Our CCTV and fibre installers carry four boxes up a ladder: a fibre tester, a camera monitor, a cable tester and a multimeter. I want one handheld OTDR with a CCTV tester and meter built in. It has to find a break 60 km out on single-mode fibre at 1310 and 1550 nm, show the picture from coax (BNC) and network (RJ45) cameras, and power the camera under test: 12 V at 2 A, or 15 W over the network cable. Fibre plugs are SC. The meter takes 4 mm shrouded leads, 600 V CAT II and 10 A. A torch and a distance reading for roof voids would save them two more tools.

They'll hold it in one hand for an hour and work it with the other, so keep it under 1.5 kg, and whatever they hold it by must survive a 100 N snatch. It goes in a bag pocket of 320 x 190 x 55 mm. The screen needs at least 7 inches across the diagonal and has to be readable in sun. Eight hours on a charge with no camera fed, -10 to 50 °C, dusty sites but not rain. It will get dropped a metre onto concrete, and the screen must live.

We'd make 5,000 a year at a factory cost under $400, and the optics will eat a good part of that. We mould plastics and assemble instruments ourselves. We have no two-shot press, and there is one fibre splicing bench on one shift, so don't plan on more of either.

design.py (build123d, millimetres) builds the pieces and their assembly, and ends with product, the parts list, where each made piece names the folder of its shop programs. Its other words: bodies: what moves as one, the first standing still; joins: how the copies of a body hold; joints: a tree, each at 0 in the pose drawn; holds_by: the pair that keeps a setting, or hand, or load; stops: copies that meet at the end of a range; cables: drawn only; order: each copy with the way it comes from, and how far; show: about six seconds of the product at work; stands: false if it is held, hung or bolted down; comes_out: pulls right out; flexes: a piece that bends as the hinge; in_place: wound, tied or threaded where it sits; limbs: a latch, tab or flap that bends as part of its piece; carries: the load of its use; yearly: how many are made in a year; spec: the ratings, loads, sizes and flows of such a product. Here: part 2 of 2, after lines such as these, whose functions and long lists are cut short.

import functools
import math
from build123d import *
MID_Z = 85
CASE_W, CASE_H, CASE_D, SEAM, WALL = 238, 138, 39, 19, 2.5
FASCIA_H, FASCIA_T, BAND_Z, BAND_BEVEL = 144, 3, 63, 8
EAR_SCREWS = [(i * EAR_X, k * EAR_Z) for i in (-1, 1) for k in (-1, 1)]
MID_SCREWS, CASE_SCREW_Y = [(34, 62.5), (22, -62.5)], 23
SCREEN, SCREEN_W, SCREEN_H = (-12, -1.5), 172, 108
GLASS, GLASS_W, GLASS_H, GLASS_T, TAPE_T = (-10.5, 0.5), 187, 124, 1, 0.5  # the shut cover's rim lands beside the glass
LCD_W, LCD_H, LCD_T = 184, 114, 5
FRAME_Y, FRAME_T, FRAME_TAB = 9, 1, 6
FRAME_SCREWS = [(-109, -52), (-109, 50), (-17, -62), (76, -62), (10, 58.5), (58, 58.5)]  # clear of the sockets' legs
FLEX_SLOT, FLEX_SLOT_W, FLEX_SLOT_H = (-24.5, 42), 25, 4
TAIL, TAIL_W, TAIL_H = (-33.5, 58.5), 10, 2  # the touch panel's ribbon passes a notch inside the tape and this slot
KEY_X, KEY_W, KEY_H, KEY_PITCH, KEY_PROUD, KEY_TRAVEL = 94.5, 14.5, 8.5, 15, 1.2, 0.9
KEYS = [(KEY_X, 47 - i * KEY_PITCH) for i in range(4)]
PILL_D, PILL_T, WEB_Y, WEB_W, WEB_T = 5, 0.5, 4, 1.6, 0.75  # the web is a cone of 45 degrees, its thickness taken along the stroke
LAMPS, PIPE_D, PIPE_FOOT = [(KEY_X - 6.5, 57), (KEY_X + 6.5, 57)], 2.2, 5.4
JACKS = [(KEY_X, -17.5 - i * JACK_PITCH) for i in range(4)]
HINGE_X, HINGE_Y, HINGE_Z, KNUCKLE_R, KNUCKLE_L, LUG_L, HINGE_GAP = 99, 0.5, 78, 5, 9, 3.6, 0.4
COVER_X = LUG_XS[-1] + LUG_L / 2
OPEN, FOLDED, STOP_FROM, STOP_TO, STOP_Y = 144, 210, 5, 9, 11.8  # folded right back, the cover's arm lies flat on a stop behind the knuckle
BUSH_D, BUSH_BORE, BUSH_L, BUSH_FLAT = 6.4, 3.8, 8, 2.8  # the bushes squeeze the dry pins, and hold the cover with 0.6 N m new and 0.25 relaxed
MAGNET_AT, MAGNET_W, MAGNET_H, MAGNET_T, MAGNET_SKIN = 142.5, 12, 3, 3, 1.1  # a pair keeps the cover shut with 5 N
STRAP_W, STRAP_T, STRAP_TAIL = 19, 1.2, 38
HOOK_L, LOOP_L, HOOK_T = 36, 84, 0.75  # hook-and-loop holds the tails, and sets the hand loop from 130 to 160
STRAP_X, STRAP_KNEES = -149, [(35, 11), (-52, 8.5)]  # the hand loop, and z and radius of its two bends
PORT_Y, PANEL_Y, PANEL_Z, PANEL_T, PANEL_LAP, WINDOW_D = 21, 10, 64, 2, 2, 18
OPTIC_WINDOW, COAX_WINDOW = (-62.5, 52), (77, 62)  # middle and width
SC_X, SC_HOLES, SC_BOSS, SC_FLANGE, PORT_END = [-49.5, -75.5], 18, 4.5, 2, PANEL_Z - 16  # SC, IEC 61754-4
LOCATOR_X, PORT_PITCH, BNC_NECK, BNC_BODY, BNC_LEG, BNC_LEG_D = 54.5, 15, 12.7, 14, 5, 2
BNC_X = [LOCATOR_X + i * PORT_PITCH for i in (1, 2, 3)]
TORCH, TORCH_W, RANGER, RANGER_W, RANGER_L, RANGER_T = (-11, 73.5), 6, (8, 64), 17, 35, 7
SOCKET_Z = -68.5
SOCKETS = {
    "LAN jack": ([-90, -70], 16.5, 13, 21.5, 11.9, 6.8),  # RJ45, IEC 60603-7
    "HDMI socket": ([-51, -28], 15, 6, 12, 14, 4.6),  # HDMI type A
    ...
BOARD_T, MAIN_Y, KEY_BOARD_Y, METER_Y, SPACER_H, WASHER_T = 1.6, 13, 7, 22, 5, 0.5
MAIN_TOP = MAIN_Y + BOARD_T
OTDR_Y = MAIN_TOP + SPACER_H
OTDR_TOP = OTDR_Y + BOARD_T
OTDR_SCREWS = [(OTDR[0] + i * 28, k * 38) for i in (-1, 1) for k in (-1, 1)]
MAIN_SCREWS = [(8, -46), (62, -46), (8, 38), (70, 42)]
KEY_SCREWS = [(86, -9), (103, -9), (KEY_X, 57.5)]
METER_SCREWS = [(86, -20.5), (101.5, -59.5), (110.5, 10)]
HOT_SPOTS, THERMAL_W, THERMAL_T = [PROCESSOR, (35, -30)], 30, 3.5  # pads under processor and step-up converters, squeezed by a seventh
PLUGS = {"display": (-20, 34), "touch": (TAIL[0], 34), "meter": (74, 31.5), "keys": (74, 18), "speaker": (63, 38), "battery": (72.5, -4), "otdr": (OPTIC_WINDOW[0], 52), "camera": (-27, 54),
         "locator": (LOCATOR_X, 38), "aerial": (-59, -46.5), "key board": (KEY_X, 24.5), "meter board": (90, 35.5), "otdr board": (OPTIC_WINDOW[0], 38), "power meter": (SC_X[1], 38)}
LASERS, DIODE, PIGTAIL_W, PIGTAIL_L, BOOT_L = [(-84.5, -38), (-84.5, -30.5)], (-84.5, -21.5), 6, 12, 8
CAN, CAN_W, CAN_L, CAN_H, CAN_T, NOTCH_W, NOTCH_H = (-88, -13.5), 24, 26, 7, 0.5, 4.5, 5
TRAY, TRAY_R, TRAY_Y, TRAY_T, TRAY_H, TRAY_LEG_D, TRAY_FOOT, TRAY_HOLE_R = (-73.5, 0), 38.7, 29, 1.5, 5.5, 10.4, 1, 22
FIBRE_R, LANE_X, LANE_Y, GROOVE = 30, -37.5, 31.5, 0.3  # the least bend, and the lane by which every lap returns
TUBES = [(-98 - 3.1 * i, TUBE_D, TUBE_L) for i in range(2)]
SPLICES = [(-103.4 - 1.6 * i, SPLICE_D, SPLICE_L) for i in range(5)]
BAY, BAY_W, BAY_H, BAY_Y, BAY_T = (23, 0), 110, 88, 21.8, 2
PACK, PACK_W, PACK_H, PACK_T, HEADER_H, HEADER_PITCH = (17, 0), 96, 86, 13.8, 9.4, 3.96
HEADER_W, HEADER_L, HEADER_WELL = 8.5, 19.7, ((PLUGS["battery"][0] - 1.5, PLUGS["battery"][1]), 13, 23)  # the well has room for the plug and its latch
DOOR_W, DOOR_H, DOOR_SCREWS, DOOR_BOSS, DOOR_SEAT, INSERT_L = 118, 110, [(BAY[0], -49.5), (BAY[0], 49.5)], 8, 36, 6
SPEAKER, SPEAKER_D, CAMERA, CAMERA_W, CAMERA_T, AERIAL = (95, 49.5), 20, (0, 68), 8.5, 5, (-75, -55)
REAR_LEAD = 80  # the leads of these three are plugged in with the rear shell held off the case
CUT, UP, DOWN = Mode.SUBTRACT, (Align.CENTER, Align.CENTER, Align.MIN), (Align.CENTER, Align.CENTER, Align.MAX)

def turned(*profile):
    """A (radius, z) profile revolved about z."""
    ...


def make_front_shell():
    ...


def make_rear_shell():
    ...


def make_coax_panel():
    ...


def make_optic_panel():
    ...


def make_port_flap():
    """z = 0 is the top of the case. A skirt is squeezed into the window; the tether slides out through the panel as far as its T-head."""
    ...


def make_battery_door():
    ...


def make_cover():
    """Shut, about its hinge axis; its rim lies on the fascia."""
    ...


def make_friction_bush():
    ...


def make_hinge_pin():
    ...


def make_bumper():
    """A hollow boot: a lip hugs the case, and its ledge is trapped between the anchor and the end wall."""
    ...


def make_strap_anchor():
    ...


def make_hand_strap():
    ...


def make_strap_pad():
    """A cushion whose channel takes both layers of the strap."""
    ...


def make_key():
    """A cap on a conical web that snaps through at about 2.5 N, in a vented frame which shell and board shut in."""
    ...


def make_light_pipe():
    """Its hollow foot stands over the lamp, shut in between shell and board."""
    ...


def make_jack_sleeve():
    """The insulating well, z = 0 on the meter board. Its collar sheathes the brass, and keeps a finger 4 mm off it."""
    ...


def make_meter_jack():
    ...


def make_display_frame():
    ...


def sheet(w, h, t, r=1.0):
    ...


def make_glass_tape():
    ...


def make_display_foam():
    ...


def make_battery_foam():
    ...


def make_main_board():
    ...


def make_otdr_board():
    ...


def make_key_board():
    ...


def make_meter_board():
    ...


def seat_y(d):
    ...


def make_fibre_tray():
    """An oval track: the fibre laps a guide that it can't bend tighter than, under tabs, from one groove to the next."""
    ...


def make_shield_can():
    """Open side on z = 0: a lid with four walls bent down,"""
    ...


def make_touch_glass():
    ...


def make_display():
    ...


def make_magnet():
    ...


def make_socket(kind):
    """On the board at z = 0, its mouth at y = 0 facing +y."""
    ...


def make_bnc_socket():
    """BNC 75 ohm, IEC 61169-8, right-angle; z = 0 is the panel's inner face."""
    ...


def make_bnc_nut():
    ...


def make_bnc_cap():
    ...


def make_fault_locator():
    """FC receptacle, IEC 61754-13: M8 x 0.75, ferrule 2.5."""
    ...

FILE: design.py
def make_locator_nut():
    with BuildPart() as nut:
        with BuildSketch():
            RegularPolygon(5.5, 6, major_radius=False, rotation=30)
            Circle(4, mode=CUT)
        extrude(amount=2)
    return nut.part


def make_dust_cap():
    with BuildPart() as cap:
        add(turned((4, 0), (5.2, 0), (5.2, 7), (4.7, 7.5), (0, 7.5), (0, 6), (4, 6)))
        with Locations((0, 0, 4)), PolarLocations(5.8, 12):  # the knurl
            Cylinder(0.9, 4, align=UP, mode=CUT)
    return cap.part

def make_sc_port(boot=False):
    """SC receptacle; z = 0 is its flange's outer face."""
    with BuildPart() as port:
        Box(22, 9.3, SC_FLANGE, align=DOWN)
        Box(12.8, 9.3, 12, align=UP)
        Cylinder(2.5, PANEL_Z - SC_BOSS - PORT_END, align=DOWN)
        if boot:
            with Locations((0, 0, PORT_END + SC_BOSS - PANEL_Z)):
                Cone(0.8, 1.8, BOOT_L, align=DOWN)
        with Locations((0, 0, 1)):
            Box(9, 7.4, 11, align=UP, mode=CUT)
            add(turned((1.25, 0), (2.3, 0), (2.3, 5), (1.25, 5)))
        with Locations((0, -4, 12)):  # the slot for the plug's key
            Box(2.2, 2, 7, align=DOWN, mode=CUT)
        with GridLocations(SC_HOLES, 0, 2, 1):
            Cylinder(1.2, SC_FLANGE, align=DOWN, mode=CUT)
    return port.part


def make_pigtail():
    """A coaxial laser or photodiode in its solder clamp, the fibre leaving toward +x."""
    with BuildPart() as part:
        Box(PIGTAIL_L, PIGTAIL_W, PIGTAIL_W, align=UP)
        fillet(part.edges().filter_by(Axis.X).group_by(Axis.Z)[-1], 2.8)
        with Locations(Location((PIGTAIL_L / 2, 0, PIGTAIL_W / 2), (0, 90, 0))):
            Cone(1.8, 0.8, BOOT_L, align=UP)
    return part.part


def make_torch():
    """A 5 mm lamp in a right-angle holder, looking toward -y."""
    with BuildPart() as lamp:
        Box(TORCH_W, TORCH_W, SEAM - MAIN_TOP + 3.2, align=UP)
        with Locations(Location((0, -TORCH_W / 2, SEAM - MAIN_TOP), (90, 0, 0))):
            Cylinder(2.5, 5.5, align=UP)
        fillet(lamp.edges().sort_by(Axis.Y)[0], 2.4)
    return lamp.part


def make_rangefinder():
    with BuildPart() as module:
        Box(RANGER_W, RANGER_L, RANGER_T, align=UP)
        with Locations(*[Location((x, -RANGER_L / 2, RANGER_T / 2), (90, 0, 0)) for x in (-4, 4)]):
            Cylinder(2.5, 1, align=DOWN, mode=CUT)
    return module.part


def make_speaker():
    r = SPEAKER_D / 2
    return turned((0, -4), (5, -4), (5, -2.5), (8, -2.5), (8.3, -1), (r, -1), (r, 0), (r - 2, 0), (r - 2, -0.5), (3.5, -1.5), (0, -0.8))


def make_battery_pack():
    with BuildPart() as pack:
        add(sheet(PACK_W, PACK_H, PACK_T, 3))
        fillet(pack.faces().filter_by(Plane.XY).edges(), 1.5)
    return pack.part


def make_spacer():
    with BuildPart() as spacer:
        with BuildSketch():
            RegularPolygon(5.5 / 2, 6, major_radius=False)
        extrude(amount=SPACER_H)
        Cylinder(1.5, 6, align=DOWN)
        with Locations((0, 0, SPACER_H)):
            Cylinder(1.5, 3.5, align=DOWN, mode=CUT)
    return spacer.part


def screw(d, long, head, high, point):
    with BuildPart() as part:
        add(turned((0, -long), (d / 2 - point / 2, -long), (d / 2, point - long), (d / 2, 0), (head / 2, 0), (head / 2, high / 2), (head / 3.2, high), (0, high)))
        with Locations((0, 0, high)), PolarLocations(0, 2, angular_range=180):
            Box(d, d / 4, high / 2, align=DOWN, mode=CUT)
    return part.part


def make_door_screw():
    with BuildPart() as part:
        add(turned((0, -8), (1.2, -8), (1.5, -7.7), (1.5, -1.86), (3.36, 0), (0, 0)))
        with BuildSketch():
            RegularPolygon(1, 6, major_radius=False)
        extrude(amount=-1.3, mode=CUT)
    return part.part


def tube(outer, bore, z0, z1):
    return turned((bore / 2, z0), (outer / 2, z0), (outer / 2, z1), (bore / 2, z1))


# ---- Places

CASE = Pos(0, 0, MID_Z)
HINGE = CASE * Pos(0, HINGE_Y, HINGE_Z) * Rot(-OPEN, 0, 0)
ENDS = [CASE * Rot(0, 180, 0), CASE]


def rear(at, y):
    """A place at depth y with z pointing to the rear."""
    return CASE * Pos(at[0], y, at[1]) * Rot(-90, 0, 0)


def front(at, y):
    return CASE * Pos(at[0], y, at[1]) * Rot(90, 0, 0)


def top(x, z, y=PORT_Y):
    return CASE * Pos(x, y, z)


if __name__ == "__main__":
    key, sleeve, pigtail, magnet = make_key(), make_jack_sleeve(), make_pigtail(), make_magnet()
    seated = [top(x, 0, seat_y(d)) * tube(d, 0, -long / 2, long / 2) for x, d, long in TUBES + SPLICES]

    hook_zs = [STRAP_KNEES[0][0] - STRAP_TAIL + HOOK_L / 2, STRAP_KNEES[1][0] + STRAP_TAIL - HOOK_L / 2]
    small, short, long = screw(2.2, 6.5, 4.2, 1.8, 1.8), screw(2.9, 9.5, 5.5, 2.4, 2.3), screw(2.9, 13, 5.5, 2.4, 2.3)
    m3x6, washer = screw(3, 6, 5.6, 2.4, 0.4), tube(7, 3.2, 0, WASHER_T)
    sockets = {kind: [rear((x, SOCKET_Z), MAIN_TOP) * make_socket(kind) for x in row[0]] for kind, row in SOCKETS.items()}
    panel_top, origin = PANEL_Z + PANEL_T, (0, 0)
    assembly = Compound(children=[
        CASE * make_front_shell(),  # Front shell-1
        CASE * make_rear_shell(),  # Rear shell-1
        *[end * make_bumper() for end in ENDS],  # Bumper
        *[end * make_strap_anchor() for end in ENDS],  # Strap anchor
        CASE * make_hand_strap(),  # Hand strap-1
        top(STRAP_X + STRAP_T / 2, sum(hook_zs) / 2, SEAM) * Rot(0, 90, 0) * sheet(LOOP_L, STRAP_W, HOOK_T),  # Loop tape-1
        *[top(STRAP_X + STRAP_T / 2 + HOOK_T, z, SEAM) * Rot(0, 90, 0) * sheet(HOOK_L, STRAP_W, HOOK_T) for z in hook_zs],  # Hook tape
        CASE * make_strap_pad(),  # Strap pad-1
        HINGE * make_cover(),  # Cover-1
        *[HINGE * Pos(i * (HINGE_X + BUSH_L / 2), 0, 0) * Rot(0, i * 90, 90) * make_friction_bush() for i in (-1, 1)],  # Friction bush
        *[top(i * COVER_X, HINGE_Z, HINGE_Y) * Rot(0, i * 90, 0) * make_hinge_pin() for i in (-1, 1)],  # Hinge pin
        HINGE * Pos(0, -HINGE_Y - 0.2, -MAGNET_AT) * Rot(90, 0, 0) * magnet,  # Magnet-1
        rear((0, HINGE_Z - MAGNET_AT), MAGNET_SKIN) * magnet,  # Magnet-2
        rear(GLASS, 0) * make_touch_glass(),  # Touch glass-1
        rear(GLASS, GLASS_T) * make_glass_tape(),  # Glass tape-1
        rear(SCREEN, FASCIA_T) * make_display(),  # Display-1
        *[front((SCREEN[0], z), FRAME_Y) * make_display_foam() for z in (SCREEN[1] - 52.5, SCREEN[1] + 52.5)],  # Display foam
        rear(origin, FRAME_Y) * make_display_frame(),  # Display frame-1
        *[rear(at, FRAME_Y) * tube(4.2, 3, 0, MAIN_Y - FRAME_Y) for at in MAIN_SCREWS + OTDR_SCREWS],  # Standoff
        *[rear(at, FRAME_Y + FRAME_T) * small for at in FRAME_SCREWS],  # Frame screw
        top(*KEYS[0], 0) * key,  # Power key-1
        *[top(*at, 0) * key for at in KEYS[1:]],  # Key
        *[front(at, KEY_BOARD_Y - KEY_TRAVEL) * tube(PILL_D, 0, 0, PILL_T) for at in KEYS],  # Contact pill
        *[front(at, FASCIA_T) * make_light_pipe() for at in LAMPS],  # Light pipe
        rear(origin, KEY_BOARD_Y) * make_key_board(),  # Key board-1
        *[rear(at, KEY_BOARD_Y + BOARD_T) * small for at in KEY_SCREWS],  # Key board screw
        *[front(JACKS[i], METER_Y) * sleeve for i in (0, 2, 3)],  # Red jack sleeve
        front(JACKS[1], METER_Y) * sleeve,  # White jack sleeve-1
        *[front(at, METER_Y) * make_meter_jack() for at in JACKS],  # Meter jack
        rear(origin, METER_Y) * make_meter_board(),  # Meter board-1
        *[rear(at, METER_Y + BOARD_T) * short for at in METER_SCREWS],  # Meter board screw
        *[rear(at, FRAME_Y + FRAME_T) * sheet(THERMAL_W, THERMAL_W, THERMAL_T) for at in HOT_SPOTS],  # Thermal pad
        rear(origin, MAIN_Y) * make_main_board(),  # Main board-1
        *[rear(at, MAIN_TOP) * washer for at in MAIN_SCREWS],  # Main board washer
        *[rear(at, MAIN_TOP + WASHER_T) * m3x6 for at in MAIN_SCREWS],  # Main board screw
        *sockets["LAN jack"],  # LAN jack
        *sockets["HDMI socket"],  # HDMI socket
        *sockets["USB socket"],  # USB socket
        *sockets["Audio jack"],  # Audio jack
        *sockets["RS485 header"],  # RS485 header
        *sockets["DC output"],  # DC output
        *sockets["DC socket"],  # DC socket
        rear(TORCH, MAIN_TOP) * make_torch(),  # Torch LED-1
        rear(RANGER, MAIN_TOP) * make_rangefinder(),  # Rangefinder-1
        rear(PLUGS["battery"], MAIN_TOP) * sheet(HEADER_W, HEADER_L, HEADER_H, 0.3),  # Battery header-1
        top(0, PANEL_Z, 0) * make_coax_panel(),  # Coax panel-1
        *[top(x, PANEL_Z) * make_bnc_socket() for x in BNC_X],  # BNC socket
        *[top(x, panel_top) * make_bnc_nut() for x in BNC_X],  # BNC nut
        *[top(x, PANEL_Z + 6) * make_bnc_cap() for x in BNC_X[1:]],  # BNC cap
        top(LOCATOR_X, PANEL_Z) * make_fault_locator(),  # Fault locator-1
        top(LOCATOR_X, panel_top) * make_locator_nut(),  # Locator nut-1
        top(LOCATOR_X, PANEL_Z + 4.5) * make_dust_cap(),  # Dust cap-1
        top(0, PANEL_Z, 0) * make_optic_panel(),  # Optic panel-1
        top(SC_X[0], PANEL_Z - SC_BOSS) * make_sc_port(boot=True),  # OTDR port-1
        top(SC_X[1], PANEL_Z - SC_BOSS) * make_sc_port(),  # Power meter port-1
        *[top(x + i * SC_HOLES / 2, PANEL_Z - SC_BOSS - SC_FLANGE) * Rot(180, 0, 0) * small for x in SC_X for i in (-1, 1)],  # Port screw
        top(OPTIC_WINDOW[0], CASE_H / 2, 0) * make_port_flap(),  # Port flap-1
        *[rear(at, MAIN_TOP) * make_spacer() for at in OTDR_SCREWS],  # Spacer
        rear(origin, OTDR_Y) * make_otdr_board(),  # OTDR board-1
        rear(LASERS[0], OTDR_TOP) * pigtail,  # Laser 1310-1
        rear(LASERS[1], OTDR_TOP) * pigtail,  # Laser 1550-1
        rear(DIODE, OTDR_TOP) * pigtail,
        rear(CAN, OTDR_TOP) * make_shield_can(),  # Shield can-1
        CASE * make_fibre_tray(),  # Fibre tray-1
        seated[0],  # Combiner-1
        seated[1],  # Coupler-1
        *seated[2:],  # Splice sleeve
        *[rear(at, OTDR_TOP + TRAY_FOOT) * washer for at in OTDR_SCREWS],  # Tray washer
        *[rear(at, OTDR_TOP + TRAY_FOOT + WASHER_T) * m3x6 for at in OTDR_SCREWS],  # Tray screw
        rear(SPEAKER, CASE_D - WALL - 1) * make_speaker(),  # Speaker-1
        front(CAMERA, CASE_D - WALL) * sheet(CAMERA_W, CAMERA_W, CAMERA_T, 0.5),  # Camera-1
        front(AERIAL, CASE_D - WALL) * sheet(40, 8, 0.5),  # Aerial-1
        *[rear(at, CASE_SCREW_Y) * long for at in MID_SCREWS + EAR_SCREWS],  # Case screw
        rear(PACK, BAY_Y) * make_battery_pack(),  # Battery pack-1
        *[front((BAY[0], i * (PACK_H / 2 - 6)), CASE_D - BAY_T) * make_battery_foam() for i in (-1, 1)],  # Battery foam
        top(*BAY, CASE_D) * make_battery_door(),  # Battery door-1
        *[rear(at, DOOR_SEAT) * tube(4, 3, -INSERT_L, 0) for at in DOOR_SCREWS],  # Insert
        *[rear(at, CASE_D - 0.1) * make_door_screw() for at in DOOR_SCREWS],  # Door screw
    ])


BLACK, BLUE, HOUSING = "#141414 plastic", "#4fcbfa plastic", "PC-ABS V0"


def made(folder, material, finish, **more):
    return {"folder": folder, "material": material, "finish": finish, **more}


def bought(name, material, finish, grams, **more):
    return {"bought": name, "material": material, "finish": finish, "grams": grams, **more}


def thread(male, d, pitch, z0, z1):
    return {"male": male, "d": d, "pitch": pitch, "from": [0, 0, z0], "to": [0, 0, z1]}


def copies(name, count, first=1):
    return [f"{name}-{i}" for i in range(first, count + 1)]


def joined(names, to, how):
    return [[name, to, how] for name in names]


def put(names, way, travel=45):
    return {"put": names.split(", ") if isinstance(names, str) else names, "from": way, "travel": travel}


def point(at, y):
    return [at[0], y, MID_Z + at[1]]


def cable(d, colour, *points):
    """Through places (x, y, z), each with the way that the cable runs there."""
    return {"d": d, "finish": f"{colour} plastic", "through": [["case", point((x, z), y), list(way)] for (x, y, z), way in points]}


def mouth(plug, board_top, way, aside=0.0):
    """Where a lead leaves a plug that faces this way."""
    x, z = PLUGS[plug]
    return (x + 2 * way[0] + aside * way[2], board_top + 2, z + 2 * way[2] + aside * way[0]), way


def ribbon_end(plug):
    """Through the main board's slot and into a plug."""
    x, z = PLUGS[plug]
    return ((x, MAIN_TOP, FLEX_SLOT[1]), BACK), ((x, MAIN_TOP + 1, z + 2.8), BELOW)


def into(end):
    return end[0], tuple(-v for v in end[1])


def spare_loop(x, y, z, r, way):
    """A half round of spare lead, which runs in this way at z - r and back at z + r."""
    return ((x, y, z - r), way), ((x + abs(r) * way[0], y, z), ABOVE if r > 0 else BELOW), into(((x, y, z + r), way))


def half_lap(x, z):
    """A half round between a groove at x and the lane: on top if z is above 0, and always anticlockwise."""
    r, angles = (LANE_X - x) / 2, [math.radians(a + 180 * (z < 0)) for a in range(0, 181, 45)]
    return [((x + r + r * math.cos(a), LANE_Y, z + r * math.sin(a)), (-math.sin(a), 0, math.cos(a))) for a in angles]


def out_of(seat):
    x, d, long = seat
    return [((x, seat_y(d), -long / 2), BELOW), *half_lap(x, -long / 2)[1:]]


def on_to(seat):
    x, d, long = seat
    return [*half_lap(x, long / 2)[:-1], ((x, seat_y(d), long / 2), BELOW)]


def ramp(at):
    """From a pigtail's boot, a quarter round that climbs through the tray's window to the lane."""
    x, y = at[0] + PIGTAIL_L / 2 + BOOT_L, OTDR_TOP + PIGTAIL_W / 2
    r, half = LANE_X - x, math.sqrt(0.5)
    middle = (x + r * half, (y + LANE_Y) / 2, at[1] + r * (1 - half)), (half, 4 * (LANE_Y - y) / (math.pi * r), half)
    return [((x, y, at[1]), RIGHT), middle, ((LANE_X, LANE_Y, at[1] + r), ABOVE)]


BACK, FORE, ABOVE, BELOW, LEFT, RIGHT = (0, 1, 0), (0, -1, 0), (0, 0, 1), (0, 0, -1), (-1, 0, 0), (1, 0, 0)
SOCKET_COPIES = [name for kind, row in SOCKETS.items() for name in copies(kind, len(row[0]))]
ON_MAIN = [*SOCKET_COPIES, "Torch LED-1", "Rangefinder-1", "Battery header-1", *copies("BNC socket", 3)]
PIGTAILS = ["Laser 1310-1", "Laser 1550-1", "Photodiode-1"]
SLEEVES, KEY_COPIES = [*copies("Red jack sleeve", 3), "White jack sleeve-1"], ["Power key-1", *copies("Key", 3)]
PILLS = copies("Contact pill", 4)
SPLICE_COPIES, TAPES = copies("Splice sleeve", 5), ["Loop tape-1", *copies("Hook tape", 2)]

POLES = (-0.6, "red"), (0.6, "black")
LEADS = [
    cable(1.5, "orange", ((PLUGS["display"][0], FASCIA_T + LCD_T, FLEX_SLOT[1]), BACK), *ribbon_end("display")),
    cable(1.2, "orange", ((TAIL[0], GLASS_T, TAIL[1]), BACK), ((TAIL[0], MAIN_Y - 1.5, 52), BELOW), *ribbon_end("touch")),
    *[cable(1.5, colour, mouth("keys", MAIN_TOP, RIGHT, 2 * d), into(mouth("key board", KEY_BOARD_Y + BOARD_T, LEFT, -2 * d))) for d, colour in POLES],
    *[cable(1.5, colour, mouth("meter", MAIN_TOP, RIGHT, 2 * d), ((88 + 2 * d, 21, 43), BACK), into(mouth("meter board", METER_Y + BOARD_T, ABOVE, 2 * d))) for d, colour in POLES],
    *[cable(2, colour, mouth("otdr", MAIN_TOP, BELOW, -4 * d), ((PLUGS["otdr"][0] + 4 * d, 21, 46), BACK), into(mouth("otdr board", OTDR_TOP, ABOVE, 4 * d))) for d, colour in POLES],
    cable(2, "orange", mouth("camera", MAIN_TOP, RIGHT), ((-5, 24, 53), RIGHT), *spare_loop(12.5, 24, 60.5, 7.5, RIGHT), ((7.5, 24, CAMERA[1]), LEFT),
          ((CAMERA[0], CASE_D - WALL - CAMERA_T, CAMERA[1]), BACK)),
    cable(1.1, "grey", ((PLUGS["aerial"][0], MAIN_TOP + 1.2, PLUGS["aerial"][1]), BACK), ((-50, 25, -51), RIGHT), *spare_loop(-32, 26, -56, -5, RIGHT), ((AERIAL[0] + 18, CASE_D - WALL - 0.5, AERIAL[1]), BACK)),
    *[cable(2.4, colour, ((PLUGS["battery"][0], MAIN_TOP + HEADER_H, PLUGS["battery"][1] + dz), BACK), ((PACK[0] + PACK_W / 2, 31, PLUGS["battery"][1] + dz), LEFT))
      for dz, colour in zip((i * HEADER_PITCH for i in range(-2, 3)), ("red", "red", "black", "black", "white"))],  # 1.3 mm2 each
    *[cable(0.9, colour, mouth("speaker", MAIN_TOP, ABOVE, d), ((PLUGS["speaker"][0] + d, 23, 48), BACK), *spare_loop(52.5, 30 + d, 53.5, 4.5, LEFT),
            ((83.5, 28.5, 48.5 + 3 * d), RIGHT), ((SPEAKER[0] - 6.5, CASE_D - WALL - 3.5, SPEAKER[1] - 2 + 3 * d), BACK)) for d, colour in POLES],
    *[cable(0.9, colour, mouth("locator", MAIN_TOP, ABOVE, 2 * d), ((LOCATOR_X + 2 * d, PORT_Y - 2, PORT_END), ABOVE)) for d, colour in POLES],
    *[cable(0.9, colour, mouth("power meter", OTDR_TOP, ABOVE, d), ((SC_X[1] + 2 * d, PORT_Y + 1, PORT_END), ABOVE)) for d, colour in POLES],
]
PORT_BOOT, LANE_END = (SC_X[0], PORT_Y, PORT_END - BOOT_L), out_of(SPLICES[4])[-1][0]
TO_PORT = [(tuple((a + b) / 2 for a, b in zip(LANE_END, PORT_BOOT)), tuple((b - a) * k for a, b, k in zip(LANE_END, PORT_BOOT, (2, 2, 1)))), (PORT_BOOT, ABOVE)]
FIBRES = [cable(0.25, "yellow", *run) for run in (  # each link is spliced once, and has a lap of slack
    *[ramp(at) + on_to(splice) for at, splice in zip(LASERS, SPLICES[1:3])], *[out_of(splice) + on_to(TUBES[0]) for splice in SPLICES[1:3]],  # lasers to combiner
    out_of(TUBES[0]) + on_to(SPLICES[3]), out_of(SPLICES[3]) + on_to(TUBES[1]),  # on to the coupler
    out_of(TUBES[1]) + on_to(SPLICES[4]), out_of(SPLICES[4]) + TO_PORT,  # out to the port
    ramp(DIODE) + on_to(SPLICES[0])[2:], out_of(SPLICES[0]) + on_to(TUBES[1]),
)]

product = {
    "name": "Handheld OTDR with CCTV tester",
    "yearly": 5000,
    "pieces": {
        "Front shell": made("front_shell", HOUSING, BLACK),
        "Rear shell": made("rear_shell", HOUSING, BLACK),
        "Bumper": made("bumper", "TPE", BLUE),
        "Strap anchor": made("strap_anchor", "PC-ABS", BLUE),
        "Hand strap": made("hand_strap", "fabric", "black fabric"),
        "Strap pad": made("strap_pad", "foam", "black fabric"),
        "Cover": made("cover", "PC", BLACK),
        "Friction bush": made("friction_bush", "TPU", "black rubber"),
        "Hinge pin": made("hinge_pin", "stainless steel 304", "stainless steel"),
        "Glass tape": made("glass_tape", "foam", "black foam"),
        "Display foam": made("display_foam", "foam", "dark grey foam"),
        "Display frame": made("display_frame", "aluminium 5052-H32", "aluminium"),
        "Power key": made("key", "silicone", "#ff8a2a rubber"),
        "Key": made("key", "silicone", "#1e1e1e rubber"),
        "Light pipe": made("light_pipe", "PC", "clear"),
        "Red jack sleeve": made("jack_sleeve", "PA6 V0", "#b01828 plastic"),
        "White jack sleeve": made("jack_sleeve", "PA6 V0", "white plastic"),
        "Meter jack": made("meter_jack", "brass C360", "nickel"),
        "Coax panel": made("coax_panel", HOUSING, BLACK),
        "Optic panel": made("optic_panel", HOUSING, BLACK),
        "Port flap": made("port_flap", "TPE", BLUE),
        "Main board": made("main_board", "FR4", "green"),
        "OTDR board": made("otdr_board", "FR4", "green"),
        "Key board": made("key_board", "FR4", "green"),
        "Meter board": made("meter_board", "FR4", "green"),
        "Shield can": made("shield_can", "nickel silver", "nickel"),
        "Fibre tray": made("fibre_tray", "ABS", "grey plastic"),
        "Battery foam": made("battery_foam", "foam", "dark grey foam"),
        "Battery door": made("battery_door", HOUSING, BLACK),
        "Touch glass": bought("capacitive touch panel, toughened glass, 187 x 124 x 1", "glass", "clear", 58),
        "Hook tape": bought("sew-on hook tape 19 x 36", "fabric", "black fabric", 0.2),
        "Loop tape": bought("sew-on loop tape 19 x 84", "fabric", "black fabric", 0.5),
        "Display": bought("IPS display module 8 inch 1920 x 1200, LED backlight and driver, 5 V 1.5 W", "steel", "#232842 plastic", 150),
        "Magnet": bought("neodymium bar magnet 12 x 3 x 3, N48, black epoxy", "neodymium", BLACK, 0.8),
        "Thermal pad": bought("soft thermal pad 30 x 30 x 3.5, 3 W/mK, self-adhesive", "silicone", "grey rubber", 8),
        "Contact pill": bought("carbon contact pill 5 x 0.5 for keypads", "silicone", "black rubber", 0.01),
        "LAN jack": bought("RJ45 jack with gigabit PoE+ magnetics and DC-blocked terminations, 1500 V isolation, shielded, right-angle", "PBT", "nickel", 5.5),
        "HDMI socket": bought("HDMI socket type A, right-angle", "steel", "nickel", 2),
        "USB socket": bought("USB socket type A, right-angle", "steel", "nickel", 2),
        "Audio jack": bought("audio jack socket for boards 3.5 mm, 4-pole", "PA6", BLACK, 0.4),
        "RS485 header": bought("terminal header 3.81 mm, 2 poles, right-angle", "PA6", "green plastic", 1),
        "DC output": bought("DC barrel socket 5.5 x 2.5, right-angle, 24 V 5 A", "PBT", BLACK, 1.7),
        "DC socket": bought("DC barrel socket 5.5 x 2.1, for boards, 24 V 5 A", "PBT", BLACK, 1.7),
        "Battery header": bought("wire-to-board header 3.96 mm, 5 poles, 10 A a pole, two each for plus and minus", "PA6", "white plastic", 1.3),
        "Torch LED": bought("white LED 5 mm 20 mA in a right-angle holder", "epoxy", "clear", 0.5),
        "Rangefinder": bought("laser rangefinder module 35 x 17 x 7, 3.3 V 0.3 W", "aluminium", BLACK, 6),
        "BNC socket": bought("BNC socket 75 ohm, right-angle bulkhead", "zinc", "nickel", 12, threads=[thread(True, BNC_NECK, 0.907, 0, 5.5)]),
        "BNC nut": bought("slotted ring nut 1/2-28", "brass", "nickel", 0.9, threads=[thread(False, BNC_NECK, 0.907, 0, 2.5)]),
        "BNC cap": bought("BNC dust cap with pull tab, push-on", "rubber", "black rubber", 1),
        "Fault locator": bought("red laser 650 nm 10 mW with driver in an FC receptacle, 3 V 0.15 W", "brass", "nickel", 7, threads=[thread(True, 8, 0.75, 0, 10.5)]),
        "Locator nut": bought("panel nut M8 x 0.75", "brass", "nickel", 0.9, threads=[thread(False, 8, 0.75, 0, 2)]),

        "Dust cap": bought("FC dust cap, knurled, M8 x 0.75", "brass", "nickel", 2.5, threads=[thread(False, 8, 0.75, 0, 6)]),
        "OTDR port": bought("SC receptacle with pigtail, 9/125", "PBT", "blue plastic", 3),
        "Power meter port": bought("SC receptacle with InGaAs photodiode", "PBT", "blue plastic", 4),
        "Laser 1310": bought("pulse laser diode 1310 nm, pigtailed, 0.02 W mean", "stainless steel", "stainless steel", 4),
        "Laser 1550": bought("pulse laser diode 1550 nm, pigtailed, 0.02 W mean", "stainless steel", "stainless steel", 4),
        "Photodiode": bought("InGaAs avalanche photodiode, pigtailed, 45 V", "stainless steel", "stainless steel", 4),
        "Combiner": bought("fused fibre combiner 1310/1550, tube 3 x 25", "stainless steel", "stainless steel", 1),
        "Coupler": bought("fused fibre coupler 50:50, tube 3 x 25", "stainless steel", "stainless steel", 1),
        "Splice sleeve": bought("heat-shrink fusion splice protector 1.5 x 20", "stainless steel", "white plastic", 0.1),
        "Speaker": bought(f"film-cone speaker, 20 across, 8 ohm 0.5 W, leads {REAR_LEAD} long", "zinc steel", "zinc steel", 2.5),
        "Camera": bought(f"camera module 8.5 x 8.5 x 5, USB, 3.3 V 0.3 W, lead {REAR_LEAD} long", "PC", BLACK, 0.6),
        "Aerial": bought(f"Wi-Fi film aerial 40 x 8, self-adhesive, lead {REAR_LEAD} long", "PET", BLACK, 0.4),
        "Battery pack": bought("lithium-ion pack 7.4 V 7.8 Ah with protection board and thermistor", "lithium cell", "#2850b4 plastic", 270),
        "Spacer": bought("brass hexagon spacer M3 x 5 with a stud of 6", "brass", "brass", 1.2, threads=[thread(True, 3, 0.5, -0.75, -6), thread(False, 3, 0.5, 5, 1.5)]),
        "Standoff": {"bought": "STANDOFF M3x4"},
        "Insert": {"bought": "INSERT M3x6"},
        "Case screw": {"bought": "TAPPING 2.9x13"},
        "Meter board screw": {"bought": "TAPPING 2.9x9.5"},
        **{name: {"bought": "TAPPING 2.2x6.5"} for name in ("Frame screw", "Key board screw", "Port screw")},
        **{name: {"bought": "ISO7045 M3x6"} for name in ("Main board screw", "Tray screw")},
        **{name: {"bought": "DIN137 M3"} for name in ("Main board washer", "Tray washer")},
        "Door screw": {"bought": "ISO10642 M3x8"},
    },
    "bodies": {"case": ["Front shell-1"], "cover": ["Cover-1", "Magnet-1", *copies("Friction bush", 2)], "flap": ["Port flap-1"],
               **{f"cap {i}": [f"BNC cap-{i}"] for i in (1, 2)}, "dust cap": ["Dust cap-1"]},
    "joins": [
        *joined(["Glass tape-1", "Magnet-2"], "Front shell-1", "glue"), ["Touch glass-1", "Glass tape-1", "glue"], ["Magnet-1", "Cover-1", "glue"],
        *joined(copies("Friction bush", 2), "Cover-1", "press"), *joined(copies("Hinge pin", 2), "Front shell-1", "press"),
        *[[pill, key, "overmould"] for pill, key in zip(PILLS, KEY_COPIES)],
        *joined([*copies("Display foam", 2), *copies("Thermal pad", 2)], "Display frame-1", "glue"), *joined(copies("Standoff", 8), "Display frame-1", "press"),
        *joined(copies("Meter jack", 4), "Meter board-1", "solder"), *joined(ON_MAIN, "Main board-1", "solder"),
        *joined([*PIGTAILS, "Shield can-1"], "OTDR board-1", "solder"), *joined(["Combiner-1", "Coupler-1", *SPLICE_COPIES], "Fibre tray-1", "glue"),
        *joined(["Speaker-1", "Camera-1", "Aerial-1"], "Rear shell-1", "glue"), *joined(copies("Battery foam", 2), "Battery door-1", "glue"),
        *joined(copies("Insert", 2), "Rear shell-1", "press"),  # pressed in hot, so that the plastic flows round their knurls
        ["Hand strap-1", "Strap anchor-1", "tie"],  # each end is wound round a bar, and its hook tape holds on the loop tape
        *joined([*TAPES, "Strap pad-1"], "Hand strap-1", "sew"),
    ],
    "joints": [{"name": "cover", "type": "hinge", "on": "case", "moves": "cover", "at": point((0, HINGE_Z), HINGE_Y), "axis": RIGHT, "range": [OPEN - FOLDED, OPEN],
                "holds_by": ["Friction bush-1", "Hinge pin-1"]},
               # the flap is pulled straight out of its window first, and then folded back on its tether
               {"name": "flap", "type": "hinge", "on": "case", "moves": "flap", "at": point((OPTIC_WINDOW[0], CASE_H / 2), PORT_Y + WINDOW_D / 2 + 1), "axis": LEFT, "range": [0, 100],
                "flexes": "Port flap-1", "holds_by": ["Port flap-1", "Rear shell-1"]},
               *[{"name": f"cap {i}", "type": "slide", "on": "case", "moves": f"cap {i}", "at": point((BNC_X[i], PANEL_Z), PORT_Y), "axis": ABOVE, "range": [0, 13],
                  "comes_out": True, "holds_by": [f"BNC cap-{i}", f"BNC socket-{i + 1}"]} for i in (1, 2)],
               {"name": "dust cap", "type": "screw", "on": "case", "moves": "dust cap", "at": point((LOCATOR_X, PANEL_Z), PORT_Y), "axis": ABOVE, "pitch": 0.75,
                "range": [0, 3240], "comes_out": True}],
    "limbs": [
        *[{"name": f"key {i + 1}", "of": name, "with": [PILLS[i]], "box": [[-KEY_W / 2 - 0.5, -2, -KEY_H / 2 - 0.5], [KEY_W / 2 + 0.5, KEY_BOARD_Y, KEY_H / 2 + 0.5]],
           "at": point((KEY_X - KEY_W / 2 - 1.5, KEYS[i][1]), WEB_Y + WEB_W / 2), "axis": ABOVE, "range": [0, 5]} for i, name in enumerate(KEY_COPIES)],
    ],
    "stops": [{"joint": "cover", "at": angle, "between": ["Cover-1", "Front shell-1"]} for angle in (OPEN - FOLDED, OPEN)],
    "cables": LEADS + FIBRES,
    "order": [
        {"put": ["Front shell-1"]},
        put("Glass tape-1", FORE), put("Touch glass-1", FORE), put(["Display-1", "Magnet-2", *copies("Light pipe", 2)], BACK),
        *[step for pill, key in zip(PILLS, KEY_COPIES) for step in ({"group": key.lower(), "steps": [{"put": [key]}, put(pill, BACK)]}, put(f"@{key.lower()}", BACK))],
        {"group": "frame", "steps": [{"put": ["Display frame-1"]}, put(copies("Standoff", 8), FORE), put(copies("Display foam", 2), FORE), put(copies("Thermal pad", 2), BACK)]},
        put("@frame", BACK), put("Key board-1", BACK), put([*copies("Frame screw", 6), *copies("Key board screw", 3)], BACK),
        {"group": "coax", "steps": [{"put": ["Coax panel-1"]}, put("Fault locator-1", BELOW), put("Locator nut-1", ABOVE)]},
        {"group": "main", "steps": [{"put": ["Main board-1"]}, put(ON_MAIN, BACK), put("@coax", ABOVE), put("BNC nut-1, BNC nut-3", ABOVE), put("BNC nut-2", ABOVE)]},
        put("@main", BACK), put(copies("Main board washer", 4), BACK), put([*copies("Main board screw", 4), *copies("Spacer", 4)], BACK),
        {"group": "meter", "steps": [{"put": ["Meter board-1"]}, put(copies("Meter jack", 4), FORE), put(SLEEVES, FORE)]},
        put("@meter", BACK), put(copies("Meter board screw", 3), BACK),
        {"group": "otdr", "steps": [{"put": ["OTDR board-1"]}, put(PIGTAILS, BACK), put("Shield can-1", BACK)]},
        {"group": "ports", "steps": [{"put": ["Optic panel-1"]}, put("Port flap-1", BACK), put("OTDR port-1, Power meter port-1", BELOW), put(copies("Port screw", 4), BELOW)]},
        put("@otdr", BACK), put("@ports", BACK), put("Fibre tray-1", BACK), put(copies("Tray washer", 4), BACK), put(copies("Tray screw", 4), BACK),
        *[put(name, BACK) for name in ("Combiner-1", "Coupler-1", *SPLICE_COPIES)],
        {"group": "rear", "steps": [{"put": ["Rear shell-1"]}, put(copies("Insert", 2), BACK), put("Speaker-1, Camera-1, Aerial-1", FORE)]},
        put("@rear", BACK), put(copies("Case screw", 2), BACK),
        {"group": "lid", "steps": [{"put": ["Cover-1"]}, put("Magnet-1", (0, math.cos(math.radians(OPEN)), -math.sin(math.radians(OPEN)))),
                                   put("Friction bush-1", LEFT, 10), put("Friction bush-2", RIGHT, 10)]},
        put("@lid", ABOVE), put("Hinge pin-1", LEFT), put("Hinge pin-2", RIGHT),
        {"group": "webbing", "steps": [{"put": ["Hand strap-1"]}, put(TAPES[:1], FORE), put(TAPES[1:], FORE)]},
        {"group": "strap", "steps": [{"put": ["Strap anchor-1"]}, {"put": ["@webbing"], "in_place": "threaded"}, put("Strap pad-1", LEFT)]},  # the pad is sewn on with the tails peeled back
        put("Bumper-1", LEFT), put("Bumper-2", RIGHT), put("@strap", LEFT), put("Strap anchor-2", RIGHT), put(copies("Case screw", 6, 3), BACK),
        put(["Dust cap-1", *copies("BNC cap", 2)], ABOVE, 20),
        put("Battery pack-1", BACK),
        {"group": "door", "steps": [{"put": ["Battery door-1"]}, put(copies("Battery foam", 2), FORE)]},
        put("@door", BACK), put(copies("Door screw", 2), BACK),
    ],
    "show": [{"move": {"cover": OPEN}, "seconds": 1.4}, {"move": {"cover": 0}, "seconds": 1.4}, {"move": {"key 1": 5}, "seconds": 0.3}, {"light": True, "seconds": 0.5},
             {"move": {"key 1": 0}, "seconds": 0.3}, {"move": {"flap": 100}, "seconds": 1}, {"move": {"key 3": 5}, "seconds": 0.3}, {"move": {"key 3": 0}, "seconds": 0.3},
             {"move": {"flap": 0}, "seconds": 0.8}],
    "stands": False,
    "carries": [{"on": ["Hand strap-1"], "newtons": 100, "way": LEFT}],
    "spec": {"volts": 15, "watts": 5, "run_hours": 11, "grams": 1350, "celsius": [-10, 50], "mates": [["LAN jack-1", "RJ45 jack"]]},
}
